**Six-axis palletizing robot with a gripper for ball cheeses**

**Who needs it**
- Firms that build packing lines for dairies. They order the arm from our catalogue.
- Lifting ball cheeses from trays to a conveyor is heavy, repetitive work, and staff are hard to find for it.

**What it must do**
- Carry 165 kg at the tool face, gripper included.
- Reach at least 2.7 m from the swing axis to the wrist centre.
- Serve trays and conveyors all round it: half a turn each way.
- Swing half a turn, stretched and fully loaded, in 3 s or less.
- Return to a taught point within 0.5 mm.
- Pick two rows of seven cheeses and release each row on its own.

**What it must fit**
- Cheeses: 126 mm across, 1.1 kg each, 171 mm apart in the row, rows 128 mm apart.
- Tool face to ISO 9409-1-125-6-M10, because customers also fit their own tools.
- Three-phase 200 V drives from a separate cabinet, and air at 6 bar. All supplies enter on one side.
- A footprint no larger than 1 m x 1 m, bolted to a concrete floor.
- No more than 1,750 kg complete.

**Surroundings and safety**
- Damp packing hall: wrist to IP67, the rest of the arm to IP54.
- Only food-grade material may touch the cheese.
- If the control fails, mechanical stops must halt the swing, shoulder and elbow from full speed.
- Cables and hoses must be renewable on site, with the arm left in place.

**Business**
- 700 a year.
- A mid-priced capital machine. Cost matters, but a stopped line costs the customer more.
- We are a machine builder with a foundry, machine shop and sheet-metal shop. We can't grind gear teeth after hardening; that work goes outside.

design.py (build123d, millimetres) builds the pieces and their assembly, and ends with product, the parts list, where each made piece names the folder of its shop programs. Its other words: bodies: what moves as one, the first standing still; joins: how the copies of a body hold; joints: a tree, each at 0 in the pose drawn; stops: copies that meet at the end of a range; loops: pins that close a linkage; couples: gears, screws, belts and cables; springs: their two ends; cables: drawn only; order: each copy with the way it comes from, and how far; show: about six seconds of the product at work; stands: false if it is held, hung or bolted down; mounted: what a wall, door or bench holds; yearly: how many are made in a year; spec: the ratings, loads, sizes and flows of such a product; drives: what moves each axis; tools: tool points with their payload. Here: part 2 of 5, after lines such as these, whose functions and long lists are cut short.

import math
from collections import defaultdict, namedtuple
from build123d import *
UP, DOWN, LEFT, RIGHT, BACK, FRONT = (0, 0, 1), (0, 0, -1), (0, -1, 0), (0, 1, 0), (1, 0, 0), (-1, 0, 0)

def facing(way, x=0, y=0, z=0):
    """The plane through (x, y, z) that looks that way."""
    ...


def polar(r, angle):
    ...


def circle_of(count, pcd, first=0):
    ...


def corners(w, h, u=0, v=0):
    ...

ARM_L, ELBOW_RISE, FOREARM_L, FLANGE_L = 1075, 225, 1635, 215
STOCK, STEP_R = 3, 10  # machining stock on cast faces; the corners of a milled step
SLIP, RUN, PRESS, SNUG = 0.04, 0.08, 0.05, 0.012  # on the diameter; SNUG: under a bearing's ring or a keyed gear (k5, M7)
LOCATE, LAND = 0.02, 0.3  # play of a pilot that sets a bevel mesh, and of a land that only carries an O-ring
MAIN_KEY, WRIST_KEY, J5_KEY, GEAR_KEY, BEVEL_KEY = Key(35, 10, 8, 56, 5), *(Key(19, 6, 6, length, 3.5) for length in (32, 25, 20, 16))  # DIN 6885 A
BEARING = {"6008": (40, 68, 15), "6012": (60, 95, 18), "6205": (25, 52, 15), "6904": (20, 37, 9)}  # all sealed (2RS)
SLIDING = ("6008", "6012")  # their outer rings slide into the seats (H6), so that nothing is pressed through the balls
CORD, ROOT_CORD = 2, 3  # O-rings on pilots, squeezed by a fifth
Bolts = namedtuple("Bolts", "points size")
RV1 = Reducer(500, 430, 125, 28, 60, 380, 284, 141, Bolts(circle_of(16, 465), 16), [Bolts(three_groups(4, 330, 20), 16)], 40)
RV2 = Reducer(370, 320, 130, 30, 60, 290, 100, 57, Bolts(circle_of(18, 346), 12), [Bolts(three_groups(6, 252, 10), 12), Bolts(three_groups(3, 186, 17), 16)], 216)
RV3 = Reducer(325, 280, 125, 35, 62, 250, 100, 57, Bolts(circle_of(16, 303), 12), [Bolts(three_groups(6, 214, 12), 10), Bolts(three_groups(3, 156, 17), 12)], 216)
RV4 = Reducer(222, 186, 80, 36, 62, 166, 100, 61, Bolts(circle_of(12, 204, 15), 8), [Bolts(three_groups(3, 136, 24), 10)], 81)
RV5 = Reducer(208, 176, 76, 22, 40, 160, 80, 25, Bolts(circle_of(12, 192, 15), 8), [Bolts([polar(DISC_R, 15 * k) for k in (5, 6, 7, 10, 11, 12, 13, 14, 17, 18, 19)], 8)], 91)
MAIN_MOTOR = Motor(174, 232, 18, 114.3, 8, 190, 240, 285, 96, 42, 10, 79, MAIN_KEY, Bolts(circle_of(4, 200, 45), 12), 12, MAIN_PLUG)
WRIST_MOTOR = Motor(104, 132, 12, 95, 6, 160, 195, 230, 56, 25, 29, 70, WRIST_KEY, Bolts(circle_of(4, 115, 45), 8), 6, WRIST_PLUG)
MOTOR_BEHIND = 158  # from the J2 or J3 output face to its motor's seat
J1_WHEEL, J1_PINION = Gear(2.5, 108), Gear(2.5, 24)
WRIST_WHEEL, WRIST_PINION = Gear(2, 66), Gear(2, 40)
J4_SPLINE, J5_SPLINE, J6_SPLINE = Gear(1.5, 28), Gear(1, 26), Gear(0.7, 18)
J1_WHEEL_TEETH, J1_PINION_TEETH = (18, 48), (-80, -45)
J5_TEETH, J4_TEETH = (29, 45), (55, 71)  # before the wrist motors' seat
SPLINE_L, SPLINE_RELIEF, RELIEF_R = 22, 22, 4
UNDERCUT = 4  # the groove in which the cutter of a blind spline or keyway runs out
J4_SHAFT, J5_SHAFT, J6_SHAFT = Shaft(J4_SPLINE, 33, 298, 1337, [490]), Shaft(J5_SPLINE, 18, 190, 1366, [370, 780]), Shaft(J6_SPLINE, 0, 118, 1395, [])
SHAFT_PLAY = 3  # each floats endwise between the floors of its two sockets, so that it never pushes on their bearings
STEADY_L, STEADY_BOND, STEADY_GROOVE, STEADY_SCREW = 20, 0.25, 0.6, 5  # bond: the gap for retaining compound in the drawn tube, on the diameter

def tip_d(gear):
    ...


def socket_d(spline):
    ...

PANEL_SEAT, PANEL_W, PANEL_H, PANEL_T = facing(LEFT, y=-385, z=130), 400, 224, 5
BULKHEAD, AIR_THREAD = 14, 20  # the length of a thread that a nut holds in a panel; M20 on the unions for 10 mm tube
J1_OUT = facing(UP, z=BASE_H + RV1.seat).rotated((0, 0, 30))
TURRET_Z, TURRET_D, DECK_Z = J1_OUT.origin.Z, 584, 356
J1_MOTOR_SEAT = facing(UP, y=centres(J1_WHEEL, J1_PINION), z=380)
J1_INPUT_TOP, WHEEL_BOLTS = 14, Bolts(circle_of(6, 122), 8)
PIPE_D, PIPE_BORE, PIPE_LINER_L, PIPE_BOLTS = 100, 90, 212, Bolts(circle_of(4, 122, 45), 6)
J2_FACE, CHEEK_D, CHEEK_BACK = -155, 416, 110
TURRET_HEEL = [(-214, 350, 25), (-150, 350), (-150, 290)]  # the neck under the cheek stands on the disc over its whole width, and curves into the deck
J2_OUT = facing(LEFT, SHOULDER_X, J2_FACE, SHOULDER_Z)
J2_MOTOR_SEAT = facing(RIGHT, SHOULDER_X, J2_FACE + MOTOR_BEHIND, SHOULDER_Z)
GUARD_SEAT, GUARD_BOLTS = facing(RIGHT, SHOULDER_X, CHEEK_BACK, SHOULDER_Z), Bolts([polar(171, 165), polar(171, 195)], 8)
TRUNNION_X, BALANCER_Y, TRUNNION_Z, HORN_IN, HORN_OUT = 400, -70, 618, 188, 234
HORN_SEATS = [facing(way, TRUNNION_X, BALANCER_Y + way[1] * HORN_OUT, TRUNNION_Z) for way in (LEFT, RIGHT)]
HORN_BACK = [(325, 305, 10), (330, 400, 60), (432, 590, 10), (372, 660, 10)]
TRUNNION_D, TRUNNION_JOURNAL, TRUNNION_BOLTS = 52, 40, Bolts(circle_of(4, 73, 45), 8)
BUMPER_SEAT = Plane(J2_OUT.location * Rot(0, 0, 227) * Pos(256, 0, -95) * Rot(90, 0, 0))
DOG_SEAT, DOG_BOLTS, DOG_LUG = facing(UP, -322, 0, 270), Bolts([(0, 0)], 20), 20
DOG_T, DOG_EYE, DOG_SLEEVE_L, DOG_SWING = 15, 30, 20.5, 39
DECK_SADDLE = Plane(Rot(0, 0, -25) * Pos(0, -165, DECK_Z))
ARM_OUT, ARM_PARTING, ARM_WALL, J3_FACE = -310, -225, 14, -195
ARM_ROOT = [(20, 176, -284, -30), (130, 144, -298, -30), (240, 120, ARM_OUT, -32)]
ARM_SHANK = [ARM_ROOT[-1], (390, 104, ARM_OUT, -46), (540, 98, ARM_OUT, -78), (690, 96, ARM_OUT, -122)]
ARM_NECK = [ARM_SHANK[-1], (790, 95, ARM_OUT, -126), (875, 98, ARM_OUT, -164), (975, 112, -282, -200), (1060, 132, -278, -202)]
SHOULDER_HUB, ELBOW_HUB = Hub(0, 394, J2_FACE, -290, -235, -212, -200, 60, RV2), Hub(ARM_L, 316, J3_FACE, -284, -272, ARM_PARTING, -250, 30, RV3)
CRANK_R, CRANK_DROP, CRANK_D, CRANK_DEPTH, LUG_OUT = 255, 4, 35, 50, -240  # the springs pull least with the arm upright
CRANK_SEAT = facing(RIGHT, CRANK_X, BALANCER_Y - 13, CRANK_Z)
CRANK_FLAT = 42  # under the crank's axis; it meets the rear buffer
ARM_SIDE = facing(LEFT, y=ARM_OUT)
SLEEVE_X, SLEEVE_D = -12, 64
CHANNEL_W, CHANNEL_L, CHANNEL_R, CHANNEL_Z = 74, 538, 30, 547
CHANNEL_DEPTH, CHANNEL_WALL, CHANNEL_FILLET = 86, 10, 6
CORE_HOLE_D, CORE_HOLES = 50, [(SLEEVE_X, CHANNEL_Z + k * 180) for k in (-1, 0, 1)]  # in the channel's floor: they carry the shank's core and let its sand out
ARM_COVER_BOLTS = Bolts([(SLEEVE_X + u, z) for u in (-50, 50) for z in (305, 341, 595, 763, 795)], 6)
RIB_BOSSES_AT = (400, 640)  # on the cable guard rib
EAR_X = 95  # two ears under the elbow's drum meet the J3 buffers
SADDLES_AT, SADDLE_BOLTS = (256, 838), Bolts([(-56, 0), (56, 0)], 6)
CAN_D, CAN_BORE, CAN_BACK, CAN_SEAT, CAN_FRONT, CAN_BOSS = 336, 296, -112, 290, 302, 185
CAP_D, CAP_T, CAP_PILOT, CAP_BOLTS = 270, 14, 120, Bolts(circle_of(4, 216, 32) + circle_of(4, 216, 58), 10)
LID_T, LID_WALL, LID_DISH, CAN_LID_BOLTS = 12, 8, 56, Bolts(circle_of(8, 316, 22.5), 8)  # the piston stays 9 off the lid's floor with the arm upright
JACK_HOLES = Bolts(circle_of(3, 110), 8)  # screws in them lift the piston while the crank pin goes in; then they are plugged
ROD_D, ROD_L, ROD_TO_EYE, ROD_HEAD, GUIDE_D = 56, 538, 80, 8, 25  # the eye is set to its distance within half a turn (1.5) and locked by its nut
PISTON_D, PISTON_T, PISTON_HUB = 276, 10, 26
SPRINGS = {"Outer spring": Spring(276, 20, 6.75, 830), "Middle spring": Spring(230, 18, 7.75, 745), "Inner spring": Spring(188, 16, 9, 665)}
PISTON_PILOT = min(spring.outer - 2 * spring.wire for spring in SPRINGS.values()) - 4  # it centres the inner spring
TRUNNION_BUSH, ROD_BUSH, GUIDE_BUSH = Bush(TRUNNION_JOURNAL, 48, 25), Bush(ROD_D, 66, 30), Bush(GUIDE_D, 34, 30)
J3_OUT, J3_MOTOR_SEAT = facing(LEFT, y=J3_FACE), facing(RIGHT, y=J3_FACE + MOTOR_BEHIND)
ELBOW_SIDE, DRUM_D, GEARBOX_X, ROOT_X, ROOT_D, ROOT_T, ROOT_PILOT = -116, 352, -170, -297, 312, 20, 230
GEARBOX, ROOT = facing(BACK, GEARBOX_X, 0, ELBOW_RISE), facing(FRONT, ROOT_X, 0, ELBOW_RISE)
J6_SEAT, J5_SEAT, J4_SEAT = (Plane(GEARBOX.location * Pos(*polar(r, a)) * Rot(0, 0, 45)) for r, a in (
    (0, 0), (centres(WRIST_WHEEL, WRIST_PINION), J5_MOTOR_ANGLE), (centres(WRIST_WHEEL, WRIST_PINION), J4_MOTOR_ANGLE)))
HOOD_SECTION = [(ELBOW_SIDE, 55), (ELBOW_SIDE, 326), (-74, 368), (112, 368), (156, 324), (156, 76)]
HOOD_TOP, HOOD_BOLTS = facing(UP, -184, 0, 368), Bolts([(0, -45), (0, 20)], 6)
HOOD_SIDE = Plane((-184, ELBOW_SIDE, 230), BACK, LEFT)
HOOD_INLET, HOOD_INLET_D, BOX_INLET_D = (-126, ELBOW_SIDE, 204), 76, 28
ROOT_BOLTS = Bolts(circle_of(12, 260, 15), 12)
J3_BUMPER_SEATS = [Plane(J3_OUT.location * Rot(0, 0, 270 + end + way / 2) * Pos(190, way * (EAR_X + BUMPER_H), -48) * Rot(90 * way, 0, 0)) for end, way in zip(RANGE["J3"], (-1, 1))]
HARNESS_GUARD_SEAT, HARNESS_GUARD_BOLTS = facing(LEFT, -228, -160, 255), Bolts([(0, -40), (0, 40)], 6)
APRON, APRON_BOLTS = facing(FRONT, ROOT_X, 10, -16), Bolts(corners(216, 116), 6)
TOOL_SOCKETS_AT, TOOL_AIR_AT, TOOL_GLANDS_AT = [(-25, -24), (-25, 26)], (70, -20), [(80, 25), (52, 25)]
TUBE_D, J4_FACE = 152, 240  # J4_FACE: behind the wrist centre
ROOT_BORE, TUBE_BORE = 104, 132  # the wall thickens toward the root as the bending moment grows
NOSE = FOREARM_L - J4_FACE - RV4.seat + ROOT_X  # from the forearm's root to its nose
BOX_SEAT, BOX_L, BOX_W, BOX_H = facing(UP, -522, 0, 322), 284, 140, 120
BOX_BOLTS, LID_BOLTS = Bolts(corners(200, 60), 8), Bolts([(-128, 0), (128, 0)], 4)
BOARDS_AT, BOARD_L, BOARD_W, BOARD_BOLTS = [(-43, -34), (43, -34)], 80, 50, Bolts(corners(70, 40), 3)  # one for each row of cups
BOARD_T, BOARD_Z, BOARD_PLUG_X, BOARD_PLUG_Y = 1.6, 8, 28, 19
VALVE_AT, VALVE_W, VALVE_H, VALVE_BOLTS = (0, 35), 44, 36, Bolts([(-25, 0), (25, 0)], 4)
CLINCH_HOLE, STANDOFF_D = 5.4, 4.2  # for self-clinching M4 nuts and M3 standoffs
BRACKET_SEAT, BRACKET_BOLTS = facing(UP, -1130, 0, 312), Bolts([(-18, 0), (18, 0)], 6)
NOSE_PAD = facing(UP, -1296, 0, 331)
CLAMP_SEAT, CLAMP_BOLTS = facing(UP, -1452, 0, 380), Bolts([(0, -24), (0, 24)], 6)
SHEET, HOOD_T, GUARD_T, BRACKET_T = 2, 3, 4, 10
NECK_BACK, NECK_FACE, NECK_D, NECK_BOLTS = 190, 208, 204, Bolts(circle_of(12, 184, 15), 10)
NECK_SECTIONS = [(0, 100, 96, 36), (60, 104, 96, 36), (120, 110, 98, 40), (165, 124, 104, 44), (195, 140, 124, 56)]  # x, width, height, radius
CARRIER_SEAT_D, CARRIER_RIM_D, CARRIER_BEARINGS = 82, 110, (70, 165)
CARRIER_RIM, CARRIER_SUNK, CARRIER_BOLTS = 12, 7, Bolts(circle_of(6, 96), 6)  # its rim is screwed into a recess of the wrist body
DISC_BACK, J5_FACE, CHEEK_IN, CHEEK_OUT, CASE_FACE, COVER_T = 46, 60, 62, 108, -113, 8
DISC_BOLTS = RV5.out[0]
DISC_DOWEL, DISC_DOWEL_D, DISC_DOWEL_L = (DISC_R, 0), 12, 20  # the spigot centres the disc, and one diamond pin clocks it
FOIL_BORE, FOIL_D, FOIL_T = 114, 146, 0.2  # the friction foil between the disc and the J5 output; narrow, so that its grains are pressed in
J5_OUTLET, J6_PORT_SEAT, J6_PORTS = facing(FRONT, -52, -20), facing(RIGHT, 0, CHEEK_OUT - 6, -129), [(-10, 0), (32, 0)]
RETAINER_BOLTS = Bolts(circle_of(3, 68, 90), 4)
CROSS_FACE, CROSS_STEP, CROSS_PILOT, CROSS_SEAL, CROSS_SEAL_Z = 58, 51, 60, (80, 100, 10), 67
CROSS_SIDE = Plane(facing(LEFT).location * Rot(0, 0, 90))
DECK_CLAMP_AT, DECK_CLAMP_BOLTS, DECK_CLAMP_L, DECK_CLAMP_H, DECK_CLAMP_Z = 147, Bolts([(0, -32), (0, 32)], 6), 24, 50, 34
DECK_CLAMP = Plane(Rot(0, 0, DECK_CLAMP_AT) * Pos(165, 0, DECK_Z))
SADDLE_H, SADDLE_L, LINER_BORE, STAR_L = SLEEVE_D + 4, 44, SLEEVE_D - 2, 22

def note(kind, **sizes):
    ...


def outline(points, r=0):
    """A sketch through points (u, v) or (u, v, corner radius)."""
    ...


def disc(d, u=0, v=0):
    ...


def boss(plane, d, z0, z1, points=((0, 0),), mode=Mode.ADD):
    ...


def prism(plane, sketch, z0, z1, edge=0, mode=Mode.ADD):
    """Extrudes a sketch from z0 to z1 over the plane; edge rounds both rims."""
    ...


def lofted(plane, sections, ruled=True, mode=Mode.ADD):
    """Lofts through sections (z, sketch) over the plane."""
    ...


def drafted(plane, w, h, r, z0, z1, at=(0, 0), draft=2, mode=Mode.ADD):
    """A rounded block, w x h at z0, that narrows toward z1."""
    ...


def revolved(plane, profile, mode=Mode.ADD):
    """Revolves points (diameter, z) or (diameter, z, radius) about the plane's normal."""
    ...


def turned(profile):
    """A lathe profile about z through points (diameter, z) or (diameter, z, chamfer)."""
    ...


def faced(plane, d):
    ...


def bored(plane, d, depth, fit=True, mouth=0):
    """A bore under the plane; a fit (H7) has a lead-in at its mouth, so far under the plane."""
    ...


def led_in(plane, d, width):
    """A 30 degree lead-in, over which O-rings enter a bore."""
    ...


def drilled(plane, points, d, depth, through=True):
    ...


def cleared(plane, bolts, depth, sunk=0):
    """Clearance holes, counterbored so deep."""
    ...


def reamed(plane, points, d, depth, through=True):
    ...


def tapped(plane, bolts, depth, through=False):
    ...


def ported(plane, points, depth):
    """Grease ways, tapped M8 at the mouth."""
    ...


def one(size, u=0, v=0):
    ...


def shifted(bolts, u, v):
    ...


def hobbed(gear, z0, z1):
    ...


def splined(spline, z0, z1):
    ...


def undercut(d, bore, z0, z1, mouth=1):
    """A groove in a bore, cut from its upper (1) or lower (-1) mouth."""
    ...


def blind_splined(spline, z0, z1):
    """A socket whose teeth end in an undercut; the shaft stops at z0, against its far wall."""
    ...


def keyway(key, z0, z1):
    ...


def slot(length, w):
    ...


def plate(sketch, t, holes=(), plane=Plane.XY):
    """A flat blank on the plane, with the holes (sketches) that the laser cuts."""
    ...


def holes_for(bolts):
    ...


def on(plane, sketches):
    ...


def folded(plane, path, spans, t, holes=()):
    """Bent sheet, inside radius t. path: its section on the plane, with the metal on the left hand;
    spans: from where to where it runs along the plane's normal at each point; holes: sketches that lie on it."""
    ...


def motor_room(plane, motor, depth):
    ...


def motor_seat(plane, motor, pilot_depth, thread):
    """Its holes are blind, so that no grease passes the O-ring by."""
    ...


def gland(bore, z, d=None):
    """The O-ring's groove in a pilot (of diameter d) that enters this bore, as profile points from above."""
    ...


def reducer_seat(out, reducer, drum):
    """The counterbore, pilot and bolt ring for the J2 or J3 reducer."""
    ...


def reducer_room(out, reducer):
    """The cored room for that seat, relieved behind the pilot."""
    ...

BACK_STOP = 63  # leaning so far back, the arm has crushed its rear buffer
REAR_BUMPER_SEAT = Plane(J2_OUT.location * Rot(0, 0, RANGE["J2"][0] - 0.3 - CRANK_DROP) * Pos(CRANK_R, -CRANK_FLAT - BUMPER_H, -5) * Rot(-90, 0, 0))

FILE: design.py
def turret_body():
    side, rim = facing(LEFT), -RV2.front + STOCK
    back = J2_FACE - CHEEK_BACK
    with BuildPart() as part:
        revolved(Plane.XY, [(0, TURRET_Z - STOCK), (386, TURRET_Z - STOCK), (392, TURRET_Z + 2), (TURRET_D, TURRET_Z + 2, 4), (TURRET_D, 302, 10),
                            (470, 308, 25), (420, DECK_Z, 18), (0, DECK_Z)])
        lip = [polar(r, a) for r, way in ((294, 1), (266, -1)) for a in range(144, 217, 6)[::way]]
        prism(Plane.XY, outline(lip), 250, 286)  # the stop dog's ears strike this lip
        prism(DOG_SEAT, outline([(48, -55), (48, 55), (-28, 28, 20), (-28, -28, 20)]), -DOG_LUG, 0)
        prism(side, outline([(-268, 290), (-325, 400, 80), (-445, 512), (-312, 600), (-260, 480), *TURRET_HEEL]), -104, 112, edge=14)  # neck
        prism(side, outline([(-260, 340), (-280, 500), (-150, 548), (-92, 340)]), -45, 30, edge=10)  # its rib
        revolved(J2_OUT, [(0, rim), (CHEEK_D, rim), (CHEEK_D, -80, 200), (CHEEK_D - 44, back, 6), (0, back)])  # cheek
        prism(BUMPER_SEAT, outline(corners(100, 84, -8), 12), -75, 0, edge=4)
        prism(Plane.XY, outline([(0, -284), (120, -296), (320, -296), (320, 156), (120, 156)], 12), 296, 324)  # floor between the horns
        for seat, nose in zip(HORN_SEATS, ([(-55, 455, 30), (-55, 280, 10)], [(135, 400, 30), (135, 290, 10)])):
            way = -seat.z_dir.Y
            horn = side.offset(-BALANCER_Y)
            prism(horn, outline(HORN_BACK + nose), *sorted((way * (HORN_IN + 2), way * (HORN_OUT - 3))), edge=7)
            boss(seat, 112, HORN_IN - HORN_OUT, STOCK)
            panel = [(285, 350), (290, 420), (330, 510)] + ([(305, 555), (70, 445), (70, 338)] if way > 0 else [(300, 530), (165, 400), (165, 345)])
            prism(horn, outline(panel, 14), *sorted((way * (HORN_OUT - 15), way * (HORN_OUT + 15))), edge=6, mode=Mode.SUBTRACT)
        drafted(facing(LEFT, y=BALANCER_Y), 80, 100, 8, HORN_OUT - 17, HORN_OUT - 9, (205, 425), draft=10)  # rating plate's pad
        prism(J1_MOTOR_SEAT, outline(corners(176, 176), 16), -80, STOCK)
        reducer_room(J2_OUT, RV2)
        revolved(J2_MOTOR_SEAT, [(0, STOCK), (236, STOCK), (244, -2), (352, -2, 10), (320, 112), (320, 150), (0, 150)], Mode.SUBTRACT)
        prism(side, outline([(-258, 320), (-305, 410), (-385, 478), (-288, 472), (-228, 320)], 10), -120, 88, mode=Mode.SUBTRACT)
        prism(REAR_BUMPER_SEAT, outline(corners(66, 90, 3, 17), 10), -46, 0, edge=4)
        boss(Plane(J2_OUT.location * Rot(0, 0, -BACK_STOP - CRANK_DROP)), 88, J2_FACE - BALANCER_Y - 17, J2_FACE - BALANCER_Y + 45, [(CRANK_R, 0)], Mode.SUBTRACT)  # clears rod end and crank
        revolved(Plane.XY, [(0, 240), (280, 240), (280, 310, 4), (410, 310, 8), (390, 338, 10), (PIPE_D - 6, 338), (PIPE_D - 6, 370), (0, 370)], Mode.SUBTRACT)  # gear room
        revolved(J1_MOTOR_SEAT, [(0, -100), (78, -100, 6), (78, -40), (108, -22), (0, -22)], Mode.SUBTRACT)
        for seat in (J1_MOTOR_SEAT, J2_MOTOR_SEAT):
            motor_room(seat, MAIN_MOTOR, 23)
    return part.part


TURRET_DRAINS = [(280, -200), (305, -70), (305, 60), (-130, -235), (-130, 235), (140, 230)]  # they also hold the casting on the machine
FORK_BOLTS = Bolts([(30, 410), (30, 355), (-20, 440)], 16)  # for the transport brackets; their pilot holes hold the casting on the machine
RIGHT_FORK_BOLTS = Bolts([(165, -322), (290, -326), (324, -440)], 16)
CHEEK_PORTS = [polar(142, 90), polar(142, 270)]  # grease inlet and outlet
J1_PORTS = [(55, -140), (75, 50)]  # grease inlet, and a plug that lets the air out at the first filling


def make_turret():
    under, left, right = facing(DOWN, z=TURRET_Z), *(facing(way, y=BALANCER_Y + way[1] * (HORN_OUT - 3)) for way in (LEFT, RIGHT))
    with BuildPart() as part:
        add(turret_body())
        drilled(facing(UP, z=324), TURRET_DRAINS, 6.5, 55)
        drilled(left, FORK_BOLTS.points, 6.5, 42)
        tapped(J2_MOTOR_SEAT.offset(-2), Bolts(CHEEK_PORTS, 8), 23, through=True)
        faced(under, 400)
        bored(under, RV1.spigot, 8)
        bored(under, PIPE_D, 88, mouth=68)
        led_in(facing(UP, z=DECK_Z), PIPE_D, 1.5)
        tapped(Plane(J1_OUT.location * Rot(180, 0, 0)), RV1.out[0], 30)
        tapped(facing(UP, z=DECK_Z), PIPE_BOLTS, 11)
        tapped(facing(UP, z=DECK_Z), Bolts(J1_PORTS, 8), 18, through=True)
        tapped(DECK_SADDLE, SADDLE_BOLTS, 10)
        tapped(DECK_CLAMP, DECK_CLAMP_BOLTS, 12)
        faced(J1_MOTOR_SEAT, 240)
        motor_seat(J1_MOTOR_SEAT, MAIN_MOTOR, 9, 15)
        reducer_seat(J2_OUT, RV2, CHEEK_D)
        faced(J2_MOTOR_SEAT, 242)
        motor_seat(J2_MOTOR_SEAT, MAIN_MOTOR, 9, 15)
        for seat in HORN_SEATS:
            faced(seat, 116)
            bored(seat, TRUNNION_D, HORN_OUT - HORN_IN + 1)
            tapped(seat, TRUNNION_BOLTS, 16)
        tapped(GUARD_SEAT, GUARD_BOLTS, 16)
        tapped(Plane(J2_OUT.location * Rot(0, 0, 205) * facing(BACK, CHEEK_D / 2, 0, -45).location), one(12), 11)  # for the zeroing gauge
        for seat in (BUMPER_SEAT, REAR_BUMPER_SEAT):
            tapped(seat, one(10), 20)
        tapped(left, FORK_BOLTS, 41, through=True)
        tapped(right, RIGHT_FORK_BOLTS, 28)
        tapped(DOG_SEAT, DOG_BOLTS, DOG_LUG, through=True)
    return part.part


def make_centre_gear():
    z0, z1 = J1_WHEEL_TEETH
    with BuildPart() as part:
        turned([(104, 0), (140, 0), (140, -5, 0.5), (156, -5, 1), (156, z0, 2), (tip_d(J1_WHEEL), z0), (tip_d(J1_WHEEL), z1), (104, z1, 0.5)])
        cleared(facing(UP, z=z1), WHEEL_BOLTS, z1, sunk=10)
        hobbed(J1_WHEEL, z0, z1)
    return part.part


def make_j1_pinion():
    (z0, z1), top = J1_PINION_TEETH, -MAIN_MOTOR.collar
    with BuildPart() as part:
        turned([(MAIN_KEY.shaft, z0, 0.5), (tip_d(J1_PINION), z0), (tip_d(J1_PINION), z1), (50, z1, 1), (50, top, 1), (MAIN_KEY.shaft, top, 0.5)])
        keyway(MAIN_KEY, z0, top)
        hobbed(J1_PINION, z0, z1)
    return part.part


PIPE_SEALS = (-199, -9)  # in the reducer's output and in the deck


def make_cable_pipe():
    d = PIPE_D - LAND
    with BuildPart() as part:
        turned([(PIPE_BORE, -208, 1), (d, -208, 1), *(p for z in PIPE_SEALS for p in gland(PIPE_D, z, d)[::-1]), (d, 0), (138, 0, 0.5), (138, 8, 1), (PIPE_BORE, 8, 3)])
        cleared(facing(UP, z=8), PIPE_BOLTS, 8)
    return part.part


def make_pipe_liner():  # the twisting lines slide on it
    bore, d = PIPE_BORE - 10, PIPE_BORE + 0.1
    with BuildPart() as part:
        turned([(bore, -PIPE_LINER_L, 3), (d, -PIPE_LINER_L, 1), (d, 8), (99, 8), (99, 11, 1), (bore + 12, 11), (bore + 4, 7), (bore, 1)])
    return part.part


def make_j1_stop_dog():
    """The base's stop swings it aside until an ear meets the turret, so that J1 stops just past 180 degrees either way.
    Its head flares by the angle of that swing: the flank then lies flat on the stop's nose, and pushes it along the slot only."""
    waist, (du, dv) = (-43, 12), polar(21, 180 - DOG_SWING)
    half = [(23, 10), (-3, 53.5), waist, (waist[0] + du, waist[1] + dv), (-70, 8)]
    with BuildPart() as part:
        plate(outline(half + [(u, -v) for u, v in half[::-1]], 4), DOG_T, [disc(DOG_EYE)])
    return part.part


def make_dog_sleeve():
    bore, d, under = DOG_BOLTS.size + 0.5, DOG_EYE - 0.4, DOG_T + 0.5
    with BuildPart() as part:
        turned([(bore, 0, 0.3), (d, 0, 0.3), (d, under), (38, under, 0.3), (38, DOG_SLEEVE_L, 0.5), (bore, DOG_SLEEVE_L, 0.5)])
    return part.part


def make_motor_guard():
    path = [(-492, CHEEK_BACK), (-440, CHEEK_BACK), (-440, 312), (-240, 312)]
    with BuildPart() as part:
        folded(Plane.XY, path, [(605, 735), (430, 800), (430, 682), (430, 682)], GUARD_T, on(GUARD_SEAT, holes_for(GUARD_BOLTS)))
    return part.part


# ================================================================ lower arm
def arm_sections(rows, wall=0):
    """Rounded boxes with 1.5 degrees of draft to both sides of the parting."""
    sections = []
    for z, half, outer, inner in rows:
        half, outer, inner, r = half - wall, outer + wall, inner - wall, 20 - wall * 0.8
        a, b = (half - abs(y - ARM_PARTING) * math.tan(math.radians(1.5)) for y in (outer, inner))
        sections.append((z, outline([(-a, outer, r), (a, outer, r), (half, ARM_PARTING), (b, inner, r), (-b, inner, r), (-half, ARM_PARTING)])))
    return sections


def hub_plane(hub, y):
    """On the hub's axis, looking left, with x through the first group of screws."""
    return Plane(facing(LEFT, 0, y, hub.z).location * Rot(0, 0, hub.first))


def hub_pocket(hub, less):
    """One of the three pockets between a hub's ribs."""
    r = hub.d / 2 - 27 - less
    rim = [polar(r, a) for a in (-34, -17, 0, 17, 34)]
    return outline([(46 + less, -38 + less, 12), (*polar(r, -51), 12), *((*p, 60) for p in rim), (*polar(r, 51), 12), (46 + less, 38 - less, 12)])


def arm_body():
    side = facing(LEFT)
    with BuildPart() as part:
        lofted(Plane.XY, arm_sections(ARM_ROOT), ruled=False)
        lofted(Plane.XY, arm_sections(ARM_SHANK), ruled=False)
        lofted(Plane.XY, arm_sections(ARM_NECK))
        lofted(side, [(0, outline(corners(500, 330))), (160, outline(corners(500, 316)))], mode=Mode.SUBTRACT)
        dog = lambda less: outline([polar(180, 144 - less), (*polar(272 - 5 * less, 144 - less), 8), (*polar(272 - 5 * less, 124), 20), (-60, 236 - 5 * less), (-60, 160)])
        lofted(side, [(36, dog(1)), *((out - ARM_PARTING, dog(less)) for out, less in ((0, 0), (5, 1), (14, 7), (34, 13)))])  # stop dog, blended into the arm
        for way in (-1, 1):
            drafted(side, 35, 140, 6, -ARM_PARTING, 123, (way * (EAR_X - 16), 845), draft=1)
        revolved(side, [(0, 0), (CHEEK_D + 20, 0), (CHEEK_D + 10, 161), (0, 161)], Mode.SUBTRACT)  # clears the cheek
        revolved(facing(LEFT, z=ARM_L), [(0, 100), (DRUM_D + 14, 100), (DRUM_D + 8, 164), (RV3.flange + 8, 182), (RV3.body + 6, 198), (0, 198)], Mode.SUBTRACT)  # and the elbow
        lug = lambda less: outline([(120, less - 125), (CRANK_R + 36 - less, less - 28, 22), (CRANK_R + 36 - less, 28 - less, 22), (120, 125 - less)])
        lofted(Plane(side.location * Rot(0, 0, -CRANK_DROP)), [(186, lug(2)), (-ARM_PARTING, lug(0)), (-LUG_OUT, lug(1))])
        revolved(CRANK_SEAT, [(0, STOCK), (70, STOCK), (78, ARM_PARTING - CRANK_SEAT.origin.Y), (0, ARM_PARTING - CRANK_SEAT.origin.Y)])
        drafted(Plane(side.location * Rot(0, 0, -CRANK_DROP)), 60, CRANK_FLAT + 1, 5, 210, 120, (CRANK_R, -CRANK_FLAT / 2 - 0.5), draft=1)
        drafted(ARM_SIDE, 20, 590, 6, -8, 28, (68, 555), draft=4)  # cable guard rib
        for z in RIB_BOSSES_AT:
            revolved(facing(LEFT, 72, ARM_OUT, z), [(0, -12), (38, -12), (32, 36, 4), (0, 36)])
        for hub in (SHOULDER_HUB, ELBOW_HUB):
            axis, pad, well = hub_plane(hub, 0), hub.reducer.carrier + 4, hub.d - 44
            revolved(axis, [(0, -hub.face - STOCK), (pad, -hub.face - STOCK), (pad + 4, 2 - hub.face), (hub.d - 4, 2 - hub.face, 6),
                            (hub.d, -ARM_PARTING), (hub.d - 4, -hub.outside, 9), (0, -hub.outside)])
            revolved(axis, [(0, -hub.ribs + 5), (62, -hub.ribs + 5, 3), (66, -hub.ribs), (well - 4, -hub.ribs, 3), (well + 2, 320), (0, 320)], Mode.SUBTRACT)
            revolved(axis, [(0, -hub.face - 5), (66, -hub.face - 5), (60, -hub.web, 8), (0, -hub.web)], Mode.SUBTRACT)
            for turn in (0, 120, 240):
                lofted(Plane(axis.location * Rot(0, 0, turn)), [(1 - hub.seat, hub_pocket(hub, 3)), (1 - hub.ribs, hub_pocket(hub, 1))], mode=Mode.SUBTRACT)
    return part.part


def arm_channel(wall=0):
    """The long channel into which the harness dives. Its walls and floor keep the arm's box closed against twisting."""
    with BuildPart() as part:
        drafted(ARM_SIDE, CHANNEL_W + 2 * wall, CHANNEL_L + 2 * wall, CHANNEL_R + wall, 0, -CHANNEL_DEPTH - wall, (SLEEVE_X, CHANNEL_Z))
        fillet(part.edges().group_by(Axis.Y)[-1], CHANNEL_FILLET + wall)
    return part.part


def arm_core():
    with BuildPart() as part:
        lofted(Plane.XY, arm_sections([(140, 132, -297, -30)] + ARM_SHANK + ARM_NECK[1:3] + [(905, 100, -300, -178)], ARM_WALL))
        boss(facing(LEFT), SHOULDER_HUB.d - 8, 0, 320, mode=Mode.SUBTRACT)
        boss(facing(LEFT), CHEEK_D + 20 + 2 * ARM_WALL, 0, 161 + ARM_WALL, mode=Mode.SUBTRACT)
        add(arm_channel(CHANNEL_WALL), mode=Mode.SUBTRACT)
        fillet(part.edges(Select.NEW), CHANNEL_FILLET)
        boss(ARM_SIDE.offset(-CHANNEL_DEPTH), CORE_HOLE_D, -CHANNEL_WALL - 1, 1, CORE_HOLES)
        add(arm_channel())
        drafted(ARM_SIDE, CHANNEL_W, CHANNEL_L, CHANNEL_R, 0, 60, (SLEEVE_X, CHANNEL_Z))  # the core's print
        boss(CRANK_SEAT, 24, LUG_OUT - CRANK_SEAT.origin.Y - 30, 33)
    return part.part


def make_lower_arm():
    with BuildPart() as part:
        add(arm_body())
        add(arm_core(), mode=Mode.SUBTRACT)
        for hub in (SHOULDER_HUB, ELBOW_HUB):
            face = facing(RIGHT, 0, hub.face, hub.z)
            tapped(hub_plane(hub, hub.ribs - 5), one(8), hub.web - hub.ribs + 5, through=True)  # grease outlet
            faced(face, hub.reducer.carrier + 12)
            bored(face, hub.reducer.spigot, 7)
            for bolts in hub.reducer.out:
                cleared(hub_plane(hub, hub.seat - 1), bolts, hub.face - hub.seat + 1, sunk=1)
        tapped(facing(LEFT, y=SHOULDER_HUB.outside), one(8, *polar(183, 190)), 14)  # for the zeroing gauge
        faced(CRANK_SEAT, 76)
        bored(CRANK_SEAT, CRANK_D, CRANK_DEPTH)
        tapped(ARM_SIDE, ARM_COVER_BOLTS, ARM_WALL + CHANNEL_FILLET, through=True)
        for z in SADDLES_AT:
            tapped(ARM_SIDE, shifted(SADDLE_BOLTS, SLEEVE_X, z), ARM_WALL, through=True)
    return part.part


def make_arm_cover():
    """The harness passes through a window at each end."""
    half = [(39, 380), (39, 293), (60, 293), (60, 812), (39, 812), (39, 610)]
    with BuildPart() as part:
        plate(outline([(SLEEVE_X + s * u, v) for s in (1, -1) for u, v in half[::s]], 6), SHEET, holes_for(ARM_COVER_BOLTS))
    return part.part


SADDLE_ARCH = [(-43, 0), (-26, SADDLE_H), (26, SADDLE_H), (43, 0)]
LINER_LIP, LINER_SLIT = 2, 2
LINER_L = SADDLE_L + 2 * LINER_LIP

def make_cable_saddle():
    with BuildPart() as part:
        folded(facing(LEFT), [(-66, 0), *SADDLE_ARCH, (66, 0)], [(-SADDLE_L / 2, SADDLE_L / 2)] * 6, SHEET, holes_for(SADDLE_BOLTS))
    return part.part


def make_saddle_liner():
    """It opens at its slit. The saddle presses it down by 0.6 on to the sleeve; its lips hold it in the saddle and cover the sheet's edges."""
    arch = [(u, v + 0.6 * bool(v)) for u, v in SADDLE_ARCH]
    with BuildPart() as part:
        prism(Plane.XY, outline(arch, 3), 0, LINER_L)
        for z in (0, LINER_L - LINER_LIP):
            prism(Plane.XY, outline([(u + math.copysign(SHEET, u), v + SHEET * bool(v)) for u, v in SADDLE_ARCH], 3), z, z + LINER_LIP)
        boss(Plane.XY, LINER_BORE, 0, LINER_L, [(0, SADDLE_H / 2)], Mode.SUBTRACT)
        prism(Plane.XY, outline(corners(LINER_SLIT, 10)), 0, LINER_L, mode=Mode.SUBTRACT)
    return part.part


# ================================================================ balancer
CAN_SEATS = [facing(way, y=way[1] * CAN_BOSS) for way in (LEFT, RIGHT)]


def can_body():
    with BuildPart() as part:
        revolved(Plane.XY, [(0, CAN_BACK - 6), (CAN_D, CAN_BACK - 2), (CAN_D, 70, 60), (CAN_D - 26, 150, 60), (CAN_D - 28, CAN_FRONT - 3, 20), (CAP_D - 8, CAN_FRONT - 2),
                            (CAP_D - 12, CAN_FRONT + 2), (0, CAN_FRONT + 5)])
        for seat in CAN_SEATS:
            revolved(seat, [(0, -40), (112, -40), (90, STOCK), (0, STOCK)])
            revolved(seat, [(0, -22), (40, -22, 3), (42, 5), (0, 5)], Mode.SUBTRACT)
    return part.part


def can_core():
    with BuildPart() as part:
        revolved(Plane.XY, [(0, CAN_BACK - 94), (CAN_BORE - 5, CAN_BACK - 90), (CAN_BORE - 5, CAN_BACK + 5), (CAN_BORE + 2, CAN_BACK + 10), (CAN_BORE + 2, 60),
                            (PISTON_D + 9, 130), (PISTON_D + 9, CAN_SEAT, 4), (CAP_PILOT - 6, CAN_SEAT), (CAP_PILOT - 6, CAN_FRONT + 80), (0, CAN_FRONT + 82)])
    return part.part


def make_balancer_can():
    nose, back = facing(UP, z=CAN_FRONT), facing(DOWN, z=CAN_BACK)
    with BuildPart() as part:
        add(can_body())
        add(can_core(), mode=Mode.SUBTRACT)
        faced(back, CAN_D + 2)
        bored(back, CAN_BORE, 10)
        tapped(back, CAN_LID_BOLTS, 16)
        faced(nose, CAP_D)
        bored(nose, CAP_PILOT, 17)
        tapped(nose, CAP_BOLTS, CAN_FRONT - CAN_SEAT, through=True)
        for seat in CAN_SEATS:
            faced(seat, 96)
            bored(seat, TRUNNION_BUSH.d, TRUNNION_BUSH.length)
    return part.part


ROD_BUSH_Z, WIPER_Z, WIPER_L = -6, 32, 7  # the room between bush and wiper is filled with grease
ROD_PORT = facing(RIGHT, 0, 50, WIPER_Z - 4)


def make_balancer_cap():
    pilot, top = CAP_PILOT - RUN, WIPER_Z + WIPER_L
    with BuildPart() as part:
        turned([(60, -10, 0.5), (pilot, -10, 1), (pilot, 0), (CAP_D, 0, 1), (CAP_D, CAP_T, 3), (110, CAP_T), (100, CAP_T + 6), (100, top, 1),
                (ROD_BUSH.d, top, 0.6), (ROD_BUSH.d, ROD_BUSH_Z), (60, ROD_BUSH_Z)])
        ported(ROD_PORT, [(0, 0)], 18)
        cleared(facing(UP, z=CAP_T), CAP_BOLTS, CAP_T)
    return part.part


def make_balancer_lid():
    room, top = PISTON_D + 10, LID_DISH + LID_WALL
    with BuildPart() as part:
        turned([(20, LID_DISH, 0.5), (room, LID_DISH, 3), (room, -4, 1), (CAN_BORE - RUN, -4, 1), (CAN_BORE - RUN, 0), (CAN_D, 0, 0.5), (CAN_D, LID_T, 3),
                (room + 2 * LID_WALL, LID_T), (room + 2 * LID_WALL, top, 8), (20, top, 0.5)])
        cleared(facing(UP, z=LID_T), CAN_LID_BOLTS, LID_T)
        tapped(facing(UP, z=top), JACK_HOLES, LID_WALL, through=True)
    return part.part


def make_balancer_rod():
    """Its size is that over the chrome."""
    d = ROD_D - RUN
    with BuildPart() as part:
        turned([(GUIDE_BUSH.d, 0, 0.6), (68, 0, 1), (68, ROD_HEAD, 0.5), (ROD_D + 2 + PRESS, ROD_HEAD), (ROD_D + 2 + PRESS, PISTON_HUB, 0.5), (d, PISTON_HUB),
                (d, ROD_L, 1), (33, ROD_L), (33, ROD_L - 75), (30, ROD_L - 75), (30, GUIDE_BUSH.length), (GUIDE_BUSH.d, GUIDE_BUSH.length)])
        tapped(facing(UP, z=ROD_L), one(36), 66)
    return part.part


def make_piston():
    with BuildPart() as part:
        turned([(ROD_D + 2, ROD_HEAD, 1), (70, ROD_HEAD), (70, 0, 0.5), (PISTON_D, 0, 2), (PISTON_D, PISTON_T, 0.5), (PISTON_PILOT, PISTON_T), (PISTON_PILOT, PISTON_HUB, 2), (ROD_D + 2, PISTON_HUB, 1)])
    return part.part


def make_guide_rod():
    stub, length = 1 - LID_WALL, LID_DISH + 227
    with BuildPart() as part:
        turned([(0, stub), (20 - SLIP, stub, 0.6), (20 - SLIP, 0), (GUIDE_D - RUN, 0), (GUIDE_D - RUN, length, 2), (0, length)])
        tapped(facing(DOWN, z=stub), one(12), 24)
    return part.part


def make_bush(bush):
    """Pressing it in closes the bore to size."""
    bore, d = bush.bore + PRESS, bush.d + PRESS
    with BuildPart() as part:
        turned([(bore, 0, 0.5), (d, 0, 0.8), (d, bush.length, 0.5), (bore, bush.length, 0.5)])
    return part.part


def make_trunnion_bush():
    return make_bush(TRUNNION_BUSH)


def make_rod_bush():
    return make_bush(ROD_BUSH)


def make_guide_bush():
    return make_bush(GUIDE_BUSH)


def make_trunnion_pin():
    step = CAN_BOSS + 0.2 - HORN_OUT
    with BuildPart() as part:
        turned([(6.75, step - 24), (TRUNNION_JOURNAL - RUN, step - 24, 1), (TRUNNION_JOURNAL - RUN, step), (TRUNNION_D - SLIP, step, 1), (TRUNNION_D - SLIP, 0),
                (94, 0, 0.5), (94, 14, 2), (6.75, 14)])
        tapped(facing(UP, z=14), one(8), 12)  # grease to the bush
        cleared(facing(UP, z=14), TRUNNION_BOLTS, 14, sunk=7)
    return part.part


def make_crank_pin():
    with BuildPart() as part:
        turned([(0, -CRANK_DEPTH), (CRANK_D - 0.05, -CRANK_DEPTH, 1), (CRANK_D - 0.05, 26), (48, 26, 0.5), (48, 34, 1), (0, 34)])
        tapped(facing(DOWN, z=-CRANK_DEPTH), one(12), 27)
    return part.part


def make_ring(bore, d, length):
    with BuildPart() as part:
        revolved(Plane.XY, [(bore, 0), (d, 0), (d, length), (bore, length)])
    return part.part


def make_spring(spring):
    return make_ring(spring.outer - 2 * spring.wire, spring.outer, SPRING_L)


def make_outer_spring():
    return make_spring(SPRINGS["Outer spring"])


def make_middle_spring():
    return make_spring(SPRINGS["Middle spring"])


def make_inner_spring():
    return make_spring(SPRINGS["Inner spring"])


# ================================================================ elbow and forearm
def elbow_body():
    side, across, rim = facing(LEFT), facing(BACK), STOCK - RV3.front
    with BuildPart() as part:
        revolved(J3_OUT, [(0, rim), (DRUM_D, rim), (DRUM_D, -92, 8), (314, -104, 8), (314, 2 - MOTOR_BEHIND, 12), (244, 2 - MOTOR_BEHIND),
                          (238, -MOTOR_BEHIND - STOCK), (0, -MOTOR_BEHIND - STOCK)])
        prism(across, outline([(-160, 64, 60), (160, 64, 50), (160, 376, 60), (-160, 376, 50)]), ROOT_X + 8, -202, edge=8)  # gearbox
        prism(across, outline(HOOD_SECTION, 12), -215, GEARBOX_X - 1)
        for seat in (J4_SEAT, J5_SEAT, J6_SEAT):
            boss(seat, WRIST_MOTOR.corner + 2, -5, STOCK)
        boss(ROOT, ROOT_D + 4, -28, STOCK)
        prism(side, outline([(-290, -90), (-100, -125), (-40, 160), (-180, 186), (-290, 100)]), 72, -ELBOW_SIDE - 0.5, edge=6)  # web
        prism(side, outline([(-262, -45), (-190, -60), (-185, 48), (-262, 48)], 14), 106, 130, edge=5, mode=Mode.SUBTRACT)
        prism(APRON, outline(corners(248, 166, 0, -7), 10), -75, 0)  # connector box
        prism(APRON, outline(corners(186, 104), 12), -20, 5, mode=Mode.SUBTRACT)
        prism(APRON, outline(corners(186, 122, 14), 12), -90, -14, mode=Mode.SUBTRACT)
        prism(J3_BUMPER_SEATS[0], outline(corners(64, 50, 6), 8), -62, 0, edge=4)
        prism(J3_BUMPER_SEATS[0], outline(corners(44, 60, 14, 15), 8), -36, -2)
        prism(J3_BUMPER_SEATS[1], outline(corners(160, 50, -52), 8), -38, 0, edge=4)
        for y in (-70, 30):  # ribs on the gearbox
            drafted(facing(UP, -244, y, 370), 80, 20, 6, 0, 18, draft=5)
        boss(facing(LEFT, *HOOD_INLET), HOOD_INLET_D + 16, -50, 5, mode=Mode.SUBTRACT)  # notch for the harness and its gland
        boss(J3_OUT, DRUM_D + 8, rim, 0, mode=Mode.SUBTRACT)
        reducer_room(J3_OUT, RV3)
        prism(across, outline(corners(240, 262, 20, ELBOW_RISE - 2), 56), -262, -196, edge=5, mode=Mode.SUBTRACT)  # gear room
        boss(ROOT, ROOT_PILOT - 2 * STOCK, -60, 10, mode=Mode.SUBTRACT)
        boss(J6_SEAT, 58, -40, 10, mode=Mode.SUBTRACT)
        for seat, depth in ((J4_SEAT, 40), (J5_SEAT, 40), (J6_SEAT, 7.5)):
            motor_room(seat, WRIST_MOTOR, depth)
    return part.part


DRUM_PORTS = [polar(133, 0), polar(133, 90)]  # grease inlet and outlet
GEARBOX_PORTS = [polar(84, 95), polar(84, 170)]
# The J4 wheel runs in two bearings in the forearm's root sleeve; the J5 wheel runs in the housing and in the J4 wheel.
# A wave spring at the sleeve's floor loads the row with 350 N
REAR_BEARING, MIDDLE_BEARING, SLEEVE_BEARING, ROOT_BEARING = 11, 55, 86, 130  # where each begins, before the wrist motors' seat
WAVE_H = 4


def make_elbow_housing():
    depth = GEARBOX_X - ROOT_X
    with BuildPart() as part:
        add(elbow_body())
        tapped(J3_MOTOR_SEAT.offset(-2), Bolts(DRUM_PORTS, 8), 28, through=True)
        tapped(GEARBOX.offset(-1), Bolts(GEARBOX_PORTS, 8), 25, through=True)
        reducer_seat(J3_OUT, RV3, DRUM_D)
        faced(J3_MOTOR_SEAT, 246)
        motor_seat(J3_MOTOR_SEAT, MAIN_MOTOR, 31, 15)
        faced(ROOT, ROOT_D + 6)
        bored(ROOT, ROOT_PILOT, 10)
        bored(ROOT, seats("6008")[1], depth - REAR_BEARING, mouth=depth - 26)
        tapped(ROOT, ROOT_BOLTS, 24)
        for seat in (J4_SEAT, J5_SEAT, J6_SEAT):
            faced(seat, WRIST_MOTOR.corner + 4)
        for seat in (J4_SEAT, J5_SEAT, J6_SEAT):
            motor_seat(seat, WRIST_MOTOR, 7, 16)
        tapped(APRON, APRON_BOLTS, 14)
        tapped(HARNESS_GUARD_SEAT, HARNESS_GUARD_BOLTS, 12)
        for seat in J3_BUMPER_SEATS:
            tapped(seat, one(10), 20)
        for seat in (HOOD_TOP, HOOD_SIDE):
            tapped(seat, HOOD_BOLTS, 12)
    return part.part


def make_motor_hood():
    path = HOOD_SECTION[:3] + [(y + 0.6, max(z, 100)) for y, z in HOOD_SECTION[3:]]
    holes = on(HOOD_TOP, holes_for(HOOD_BOLTS)) + on(HOOD_SIDE, holes_for(HOOD_BOLTS))
    holes += on(facing(LEFT, y=ELBOW_SIDE), [disc(DRUM_D + 8), disc(HOOD_INLET_D, HOOD_INLET[0], HOOD_INLET[2])])
    with BuildPart() as part:
        folded(facing(BACK), path, [(-198, back) for back in (205, 80, 35, -5, 20, 90)], HOOD_T, holes)
    return part.part


def make_harness_guard():
    x, y, z = HARNESS_GUARD_SEAT.origin
    with BuildPart() as part:
        folded(Plane.XY, [(x + 16, y), (x - 27, y), (x - 27, y - 100)], [(z - 65, z + 65)] * 3, HOOD_T, on(HARNESS_GUARD_SEAT, holes_for(HARNESS_GUARD_BOLTS)))
    return part.part


def make_tool_panel():
    sockets = [*(disc(25.5, *p) for p in TOOL_SOCKETS_AT), disc(AIR_THREAD + 0.5, *TOOL_AIR_AT), *(disc(12.5, *p) for p in TOOL_GLANDS_AT)]
    with BuildPart() as part:
        plate(outline(corners(240, 140), 8), PANEL_T, holes_for(APRON_BOLTS) + sockets)
    return part.part


def make_wrist_pinion():
    (z0, z1), end = J5_TEETH, J4_TEETH[1]
    with BuildPart() as part:
        turned([(WRIST_KEY.shaft, z0, 0.3), (tip_d(WRIST_PINION), z0), (tip_d(WRIST_PINION), z1), (36, z1, 1.5), (36, end, 1), (WRIST_KEY.shaft, end, 0.3)])
        keyway(WRIST_KEY, z0, end)
        hobbed(WRIST_PINION, z0, z1)
    return part.part


def seats(name):
    """A bearing's journal, housing bore and width."""
    d, outside, w = BEARING[name]
    return d + SNUG, outside + (SNUG if name in SLIDING else -SNUG), w


def before_gearbox(shaft):
    return FOREARM_L + GEARBOX_X - shaft.end


def make_j5_wheel():
    (z0, z1), (d, _, w), socket, bore = J5_TEETH, seats("6008"), before_gearbox(J5_SHAFT), socket_d(J5_SPLINE)
    with BuildPart() as part:
        turned([(32, REAR_BEARING, 0.5), (d, REAR_BEARING, 0.6), (d, REAR_BEARING + w), (46, REAR_BEARING + w), (46, z0, 1.5), (tip_d(WRIST_WHEEL), z0), (tip_d(WRIST_WHEEL), z1),
                (46, z1, 1.5), (46, MIDDLE_BEARING), (d, MIDDLE_BEARING), (d, MIDDLE_BEARING + w), (36, MIDDLE_BEARING + w + 3), (36, socket + SPLINE_L, 0.6),
                (bore, socket + SPLINE_L, 0.5), (bore, socket - 3), (32, socket - 3)])
        blind_splined(J5_SPLINE, socket, socket + SPLINE_L)
        hobbed(WRIST_WHEEL, z0, z1)
    return part.part


def make_j4_wheel():
    (z0, z1), (_, seat, w), socket, bore = J4_TEETH, seats("6008"), before_gearbox(J4_SHAFT), socket_d(J4_SPLINE)
    journal = seats("6012")[0]
    with BuildPart() as part:
        turned([(seat, z0, 0.6), (tip_d(WRIST_WHEEL), z0), (tip_d(WRIST_WHEEL), z1), (88, z1, 1.5), (88, z1 + 11, 2), (68, z1 + 11, 1.5), (68, SLEEVE_BEARING), (journal, SLEEVE_BEARING),
                (journal, socket + SPLINE_L, 1), (bore, socket + SPLINE_L, 0.5), (bore, z0 + w + 5), (60, z0 + w + 5), (60, z0 + w), (seat, z0 + w)])
        blind_splined(J4_SPLINE, socket, socket + SPLINE_L)
        hobbed(WRIST_WHEEL, z0, z1)
    return part.part


def make_wheel_spacer():
    d, _, w = BEARING["6012"]
    with BuildPart() as part:
        turned([(d + 0.2, SLEEVE_BEARING + w, 0.3), (68, SLEEVE_BEARING + w, 0.3), (68, ROOT_BEARING, 0.3), (d + 0.2, ROOT_BEARING, 0.3)])
    return part.part


COUPLING_SCREW = facing(FRONT, -15, 0, 50)


def make_j6_coupling():
    z0, socket, bore = WRIST_MOTOR.collar, before_gearbox(J6_SHAFT), socket_d(J6_SPLINE)
    with BuildPart() as part:
        turned([(WRIST_KEY.shaft, z0, 0.5), (30, z0, 0.5), (30, socket + SPLINE_L, 1), (bore, socket + SPLINE_L, 0.5), (bore, socket), (WRIST_KEY.shaft, socket)])
        tapped(COUPLING_SCREW, one(5), 6, through=True)
        undercut(26, WRIST_KEY.shaft, socket - UNDERCUT, socket, -1)
        keyway(WRIST_KEY, z0, socket - UNDERCUT + 1)
        splined(J6_SPLINE, socket, socket + SPLINE_L)
    return part.part


def make_drive_shaft(shaft):
    d, length = tip_d(shaft.spline), shaft.end - shaft.start - SHAFT_PLAY
    neck, middle = d - 4.5 * shaft.spline.module - 0.3, SPLINE_L - RELIEF_R + SPLINE_RELIEF / 2
    with BuildPart() as part:
        add(make_ring(shaft.bore, d if shaft is J4_SHAFT else d - RUN, length))  # the inner two are ground to run in the bushes
        for z in shaft.steadies:
            tapped(facing(RIGHT, y=d / 2, z=z), one(STEADY_SCREW), (d - shaft.bore) / 2, through=True)
        for z in (middle, length - middle):  # run-outs for the hob
            revolve(Plane.XZ.location * Pos(neck / 2 + RELIEF_R, z) * Rot(0, 0, 90) * slot(SPLINE_RELIEF, 2 * RELIEF_R), Axis.Z, mode=Mode.SUBTRACT)
            for way in (BACK, FRONT):
                note("relief", plane=Plane((0, 0, z), UP, way), d=neck, outside=d)
        hobbed(shaft.spline, 0, SPLINE_L)
        hobbed(shaft.spline, length - SPLINE_L, length)
    return part.part


def make_j4_shaft():
    return make_drive_shaft(J4_SHAFT)


def make_j5_shaft():
    return make_drive_shaft(J5_SHAFT)


def make_j6_shaft():
    return make_drive_shaft(J6_SHAFT)


def make_steady_bush(shaft, tube):
    """A long shaft runs in it, which lifts its whirling speed to about 5000 rpm. It is bonded into the tube round that shaft,
    where a sunk set screw stands in its groove; the tube is packed with grease."""
    bore, d, floor = tip_d(shaft.spline), tube.bore - STEADY_BOND, tube.bore - 2 * STEADY_GROOVE
    z0, z1 = ((STEADY_L + s * (STEADY_SCREW + 0.4)) / 2 for s in (-1, 1))
    with BuildPart() as part:
        turned([(bore, 0, 1), (d, 0, 0.3), (d, z0), (floor, z0), (floor, z1), (d, z1), (d, STEADY_L, 0.3), (bore, STEADY_L, 1)])
    return part.part


def make_inner_steady_bush():
    return make_steady_bush(J6_SHAFT, J5_SHAFT)


def make_outer_steady_bush():
    return make_steady_bush(J5_SHAFT, J4_SHAFT)


def forearm_body():
    with BuildPart() as part:
        revolved(ROOT, [(0, -ROOT_SPIGOT - 2), (ROOT_PILOT + 5, -ROOT_SPIGOT - 2), (ROOT_PILOT + 5, -STOCK, 2), (ROOT_D, -STOCK), (ROOT_D, ROOT_T + 2, 2), (228, ROOT_T + 2, 10), (180, 52, 20), (176, 78, 6),
                        (TUBE_D, 94, 45), (TUBE_D, NOSE - 128, 20), (186, NOSE - 112, 8), (184, NOSE - 92, 20), (176, NOSE - 78, 20), (180, NOSE - 48, 20), (214, NOSE - 25, 6),
                        (232, NOSE - 24, 4), (232, NOSE + 2), (0, NOSE + 2)])
        for x in (-100, 100):
            drafted(BOX_SEAT, 44, 96, 10, -50, 0, (x, 0), draft=4)
        drafted(BRACKET_SEAT, 74, 44, 10, -20, 0, draft=4)
        drafted(NOSE_PAD, 48, 36, 8, -26, 0, draft=6)
    return part.part


def forearm_core():
    with BuildPart() as part:
        revolved(ROOT, [(0, -82), (ROOT_BORE, -80), (ROOT_BORE, 110), (TUBE_BORE, NOSE - 60, 20), (RV4.body - 6, NOSE - 24), (RV4.body - 6, NOSE + 70), (0, NOSE + 73)])
    return part.part


ROOT_SPIGOT, ROOT_LAND, ROOT_SEAT = 9, 234, 110
ROOT_SLEEVE_FACE, ROOT_SLEEVE_BOLTS = -ROOT_SPIGOT - 8, Bolts(circle_of(6, 126), 6)
ROOT_FLOOR = ROOT_BEARING + BEARING["6012"][2] + ROOT_X - GEARBOX_X + WAVE_H
ROOT_GROOVE_D, ROOT_GROOVE = ROOT_PILOT - 1.6 * ROOT_CORD, (-6, -2)
ROOT_INSIDE = [(ROOT_SEAT + 1.2, -ROOT_SPIGOT), (ROOT_SEAT, 0.6 - ROOT_SPIGOT), (ROOT_SEAT, ROOT_FLOOR + 5)]
ROOT_OUTSIDE = [(ROOT_PILOT - 2, -ROOT_SPIGOT), (ROOT_PILOT - RUN, 1 - ROOT_SPIGOT), (ROOT_PILOT - RUN, 0), (ROOT_D + 2, 0)]


def make_forearm():
    nose = ROOT.offset(NOSE)
    with BuildPart() as part:
        add(forearm_body())
        add(forearm_core(), mode=Mode.SUBTRACT)
        revolved(ROOT, [(0, ROOT_INSIDE[-1][1]), *ROOT_INSIDE[::-1], *ROOT_OUTSIDE, (ROOT_D + 2, -15), (0, -15)], Mode.SUBTRACT)
        revolved(ROOT, [(d, z) for d, way in ((ROOT_GROOVE_D, 1), (ROOT_PILOT, -1)) for z in ROOT_GROOVE[::way]], Mode.SUBTRACT)
        faced(nose, 236)
        bored(nose, RV4.body, RV4.length - RV4.seat + 1)
        revolved(ROOT, [(ROOT_LAND, ROOT_T), (ROOT_D + 2, ROOT_T), (ROOT_D + 2, ROOT_T + 4), (ROOT_LAND, ROOT_T + 4)], Mode.SUBTRACT)
        cleared(ROOT.offset(ROOT_T), ROOT_BOLTS, ROOT_T)
        tapped(nose, RV4.case, 17)
        tapped(BOX_SEAT, BOX_BOLTS, 17)
        tapped(BRACKET_SEAT, BRACKET_BOLTS, 12)
        tapped(NOSE_PAD, one(8, 8), 12)  # for the zeroing gauge
        tapped(-ROOT.offset(-ROOT_SPIGOT), ROOT_SLEEVE_BOLTS, 14)
    return part.part


def make_root_sleeve():
    """It is screwed into the forearm's root, and carries both bearings of the J4 wheel in one bore."""
    seat, pilot, end = seats("6012")[1], ROOT_SEAT - LOCATE, ROOT_FLOOR + 4
    mouth = ROOT_X - GEARBOX_X + SLEEVE_BEARING - 1
    with BuildPart() as part:
        turned([(seat, mouth, 0.6), (108, mouth, 1), (108, ROOT_SLEEVE_FACE), (140, ROOT_SLEEVE_FACE, 0.5), (140, -ROOT_SPIGOT, 0.5), (pilot, -ROOT_SPIGOT),
                (pilot, end, 1), (80, end, 0.5), (80, ROOT_FLOOR), (seat, ROOT_FLOOR)])
        cleared(facing(DOWN, z=ROOT_SLEEVE_FACE), ROOT_SLEEVE_BOLTS, -ROOT_SLEEVE_FACE - ROOT_SPIGOT)
    return part.part


BOX_FRONT, BOX_BACK = facing(FRONT, -BOX_L / 2, 0, 52), facing(BACK, BOX_L / 2, 35, 40)


def make_box_tray():
    a, h, w = BOX_L / 2, BOX_H - SHEET, BOX_W / 2 - 2 * SHEET - 0.5
    holes = holes_for(BOX_BOLTS) + on(BOX_FRONT, [disc(32.5)]) + on(BOX_BACK, [disc(BOX_INLET_D)])
    holes += on(facing(UP, z=h), [disc(CLINCH_HOLE, *p) for p in LID_BOLTS.points]) + [disc(CLINCH_HOLE, *p) for p in shifted(VALVE_BOLTS, *VALVE_AT).points]
    holes += [disc(STANDOFF_D, *p) for board in BOARDS_AT for p in shifted(BOARD_BOLTS, *board).points]
    with BuildPart() as part:
        folded(facing(LEFT), [(28 - a, h), (-a, h), (-a, 0), (a, 0), (a, h), (a - 28, h)], [(-w, w)] * 6, SHEET, holes)
    return part.part


def make_box_lid():
    w = BOX_W / 2
    holes = on(facing(UP, z=BOX_H), holes_for(LID_BOLTS)) + on(facing(LEFT, y=-w), [Pos(x, 98) * slot(36, 18) for x in (-95, 100)])
    with BuildPart() as part:
        folded(facing(BACK), [(w, 0), (w, BOX_H), (-w, BOX_H), (-w, 0)], [(-BOX_L / 2, BOX_L / 2)] * 4, SHEET, holes)
    return part.part


def make_tool_board():
    with BuildPart() as part:
        plate(outline(corners(BOARD_L, BOARD_W)), BOARD_T, [disc(3.2, *p) for p in BOARD_BOLTS.points])
    return part.part


def make_hose_bracket():
    low, high = BRACKET_SEAT.origin, CLAMP_SEAT.origin
    path = [(high.X - 28, high.Z - BRACKET_T), (high.X + 50, high.Z - BRACKET_T), (low.X - 50, low.Z), (low.X + 36, low.Z)]
    with BuildPart() as part:
        folded(facing(LEFT), path, [(-34, 34), (-34, 34), (-22, 22), (-22, 22)], BRACKET_T)
        cleared(BRACKET_SEAT.offset(BRACKET_T), BRACKET_BOLTS, BRACKET_T)
        tapped(CLAMP_SEAT, CLAMP_BOLTS, BRACKET_T, through=True)
    return part.part


# ================================================================ wrist
def make_wrist_collar():
    t = J4_FACE - NECK_FACE
    top, floor = facing(UP, z=t), t - 12  # room for the carrier's rim and screw heads
    with BuildPart() as part:
        turned([(60, 6), (RV4.spigot, 6), (RV4.spigot, 0, 0.6), (192, 0), (192, -22, 1), (218, -22, 1), (218, t, 3), (CARRIER_RIM_D, t, 0.6), (CARRIER_RIM_D, floor), (60, floor)])
        cleared(top, RV4.out[0], t, sunk=12)
        tapped(top, NECK_BOLTS, 20)
    return part.part


def wrist_body_body():
    along, side = facing(BACK), facing(RIGHT)
    with BuildPart() as part:
        revolved(side, [(0, -CROSS_FACE), (100, -CROSS_FACE, 6), (100, DISC_BACK, 3), (180, DISC_BACK, 4), (180, J5_FACE + STOCK), (0, J5_FACE + STOCK)])
        lofted(along, [(x, outline(corners(w, h), r)) for x, w, h, r in NECK_SECTIONS], ruled=False)
        revolved(along, [(0, NECK_BACK), (NECK_D, NECK_BACK, 2), (NECK_D, NECK_FACE + STOCK), (0, NECK_FACE + STOCK)])
        boss(J5_OUTLET, 18, -8, 0)
        drafted(facing(UP, 112), 60, 42, 6, 44, 53, draft=10)  # plate pad
    return part.part


def wrist_body_core():
    """Behind the two bored seats the raw walls keep 4 from the carrier and the bevel gear."""
    seat, spigot, pilot = (d - 2 * STOCK for d in (CARRIER_SEAT_D, RV5.spigot, CROSS_PILOT))
    with BuildPart() as part:
        revolved(facing(BACK), [(0, 22), (68, 22), (83, 31), (83, NECK_FACE - 35), (seat, NECK_FACE - 31), (seat, NECK_FACE + 50), (0, NECK_FACE + 50)])
        revolved(facing(RIGHT), [(0, -100), (pilot, -100), (pilot, -33), (82, -33, 3), (82, J5_FACE - 12), (spigot, J5_FACE - 8), (spigot, 105), (0, 105)])
    return part.part


def make_wrist_body():
    flange, right, left = facing(BACK, NECK_FACE), facing(RIGHT, y=J5_FACE - FOIL_T), CROSS_SIDE.offset(CROSS_FACE)
    with BuildPart() as part:
        add(wrist_body_body())
        add(wrist_body_core(), mode=Mode.SUBTRACT)
        faced(flange, NECK_D + 2)
        bored(flange, CARRIER_RIM_D, CARRIER_SUNK)
        bored(flange, CARRIER_SEAT_D, 36, mouth=CARRIER_SUNK)
        tapped(flange.offset(-CARRIER_SUNK), CARRIER_BOLTS, 11)
        cleared(flange, NECK_BOLTS, NECK_FACE - NECK_BACK)
        faced(right, 182)
        bored(right, RV5.spigot, 13)
        cleared(right, DISC_BOLTS, J5_FACE - DISC_BACK)
        reamed(right, [DISC_DOWEL], DISC_DOWEL_D, DISC_DOWEL_L / 2, through=False)
        tapped(J5_OUTLET, one(8), 12, through=True)
        bored(left, CROSS_SEAL[0], CROSS_FACE - CROSS_STEP)
        bored(left, CROSS_PILOT, 26, mouth=CROSS_FACE - CROSS_STEP)
        tapped(CROSS_SIDE.offset(CROSS_STEP), RETAINER_BOLTS, 12)
    return part.part


RIM_FRONT, RIM_BACK = NECK_FACE - CARRIER_SUNK, NECK_FACE - CARRIER_SUNK + CARRIER_RIM
RIM_SEALS = (NECK_FACE - 3.6, NECK_FACE + 2.4)  # in the wrist body and in the collar, both outside the screws

def make_pinion_carrier():
    (front, rear), (_, seat, w), fit, rim, land = CARRIER_BEARINGS, seats("6008"), CARRIER_SEAT_D - LOCATE, CARRIER_RIM_D - SLIP, CARRIER_RIM_D - LAND
    with BuildPart() as part:
        turned([(seat, front, 0.6), (75, front, 0.6), (75, NECK_FACE - 34), (fit, NECK_FACE - 34, 1), (fit, RIM_FRONT), (land, RIM_FRONT, 0.5),
                *gland(CARRIER_RIM_D, RIM_SEALS[0], land)[::-1], (land, NECK_FACE - 0.3), (rim, NECK_FACE), *gland(CARRIER_RIM_D, RIM_SEALS[1])[::-1], (rim, RIM_BACK, 0.6),
                (seat + 2, RIM_BACK, 0.6), (seat + 2, rear + w + 2), (seat, rear + w), (seat, rear), (60, rear), (60, front + w), (seat, front + w)])
        cleared(facing(UP, z=RIM_BACK), CARRIER_BOLTS, CARRIER_RIM)
    return part.part
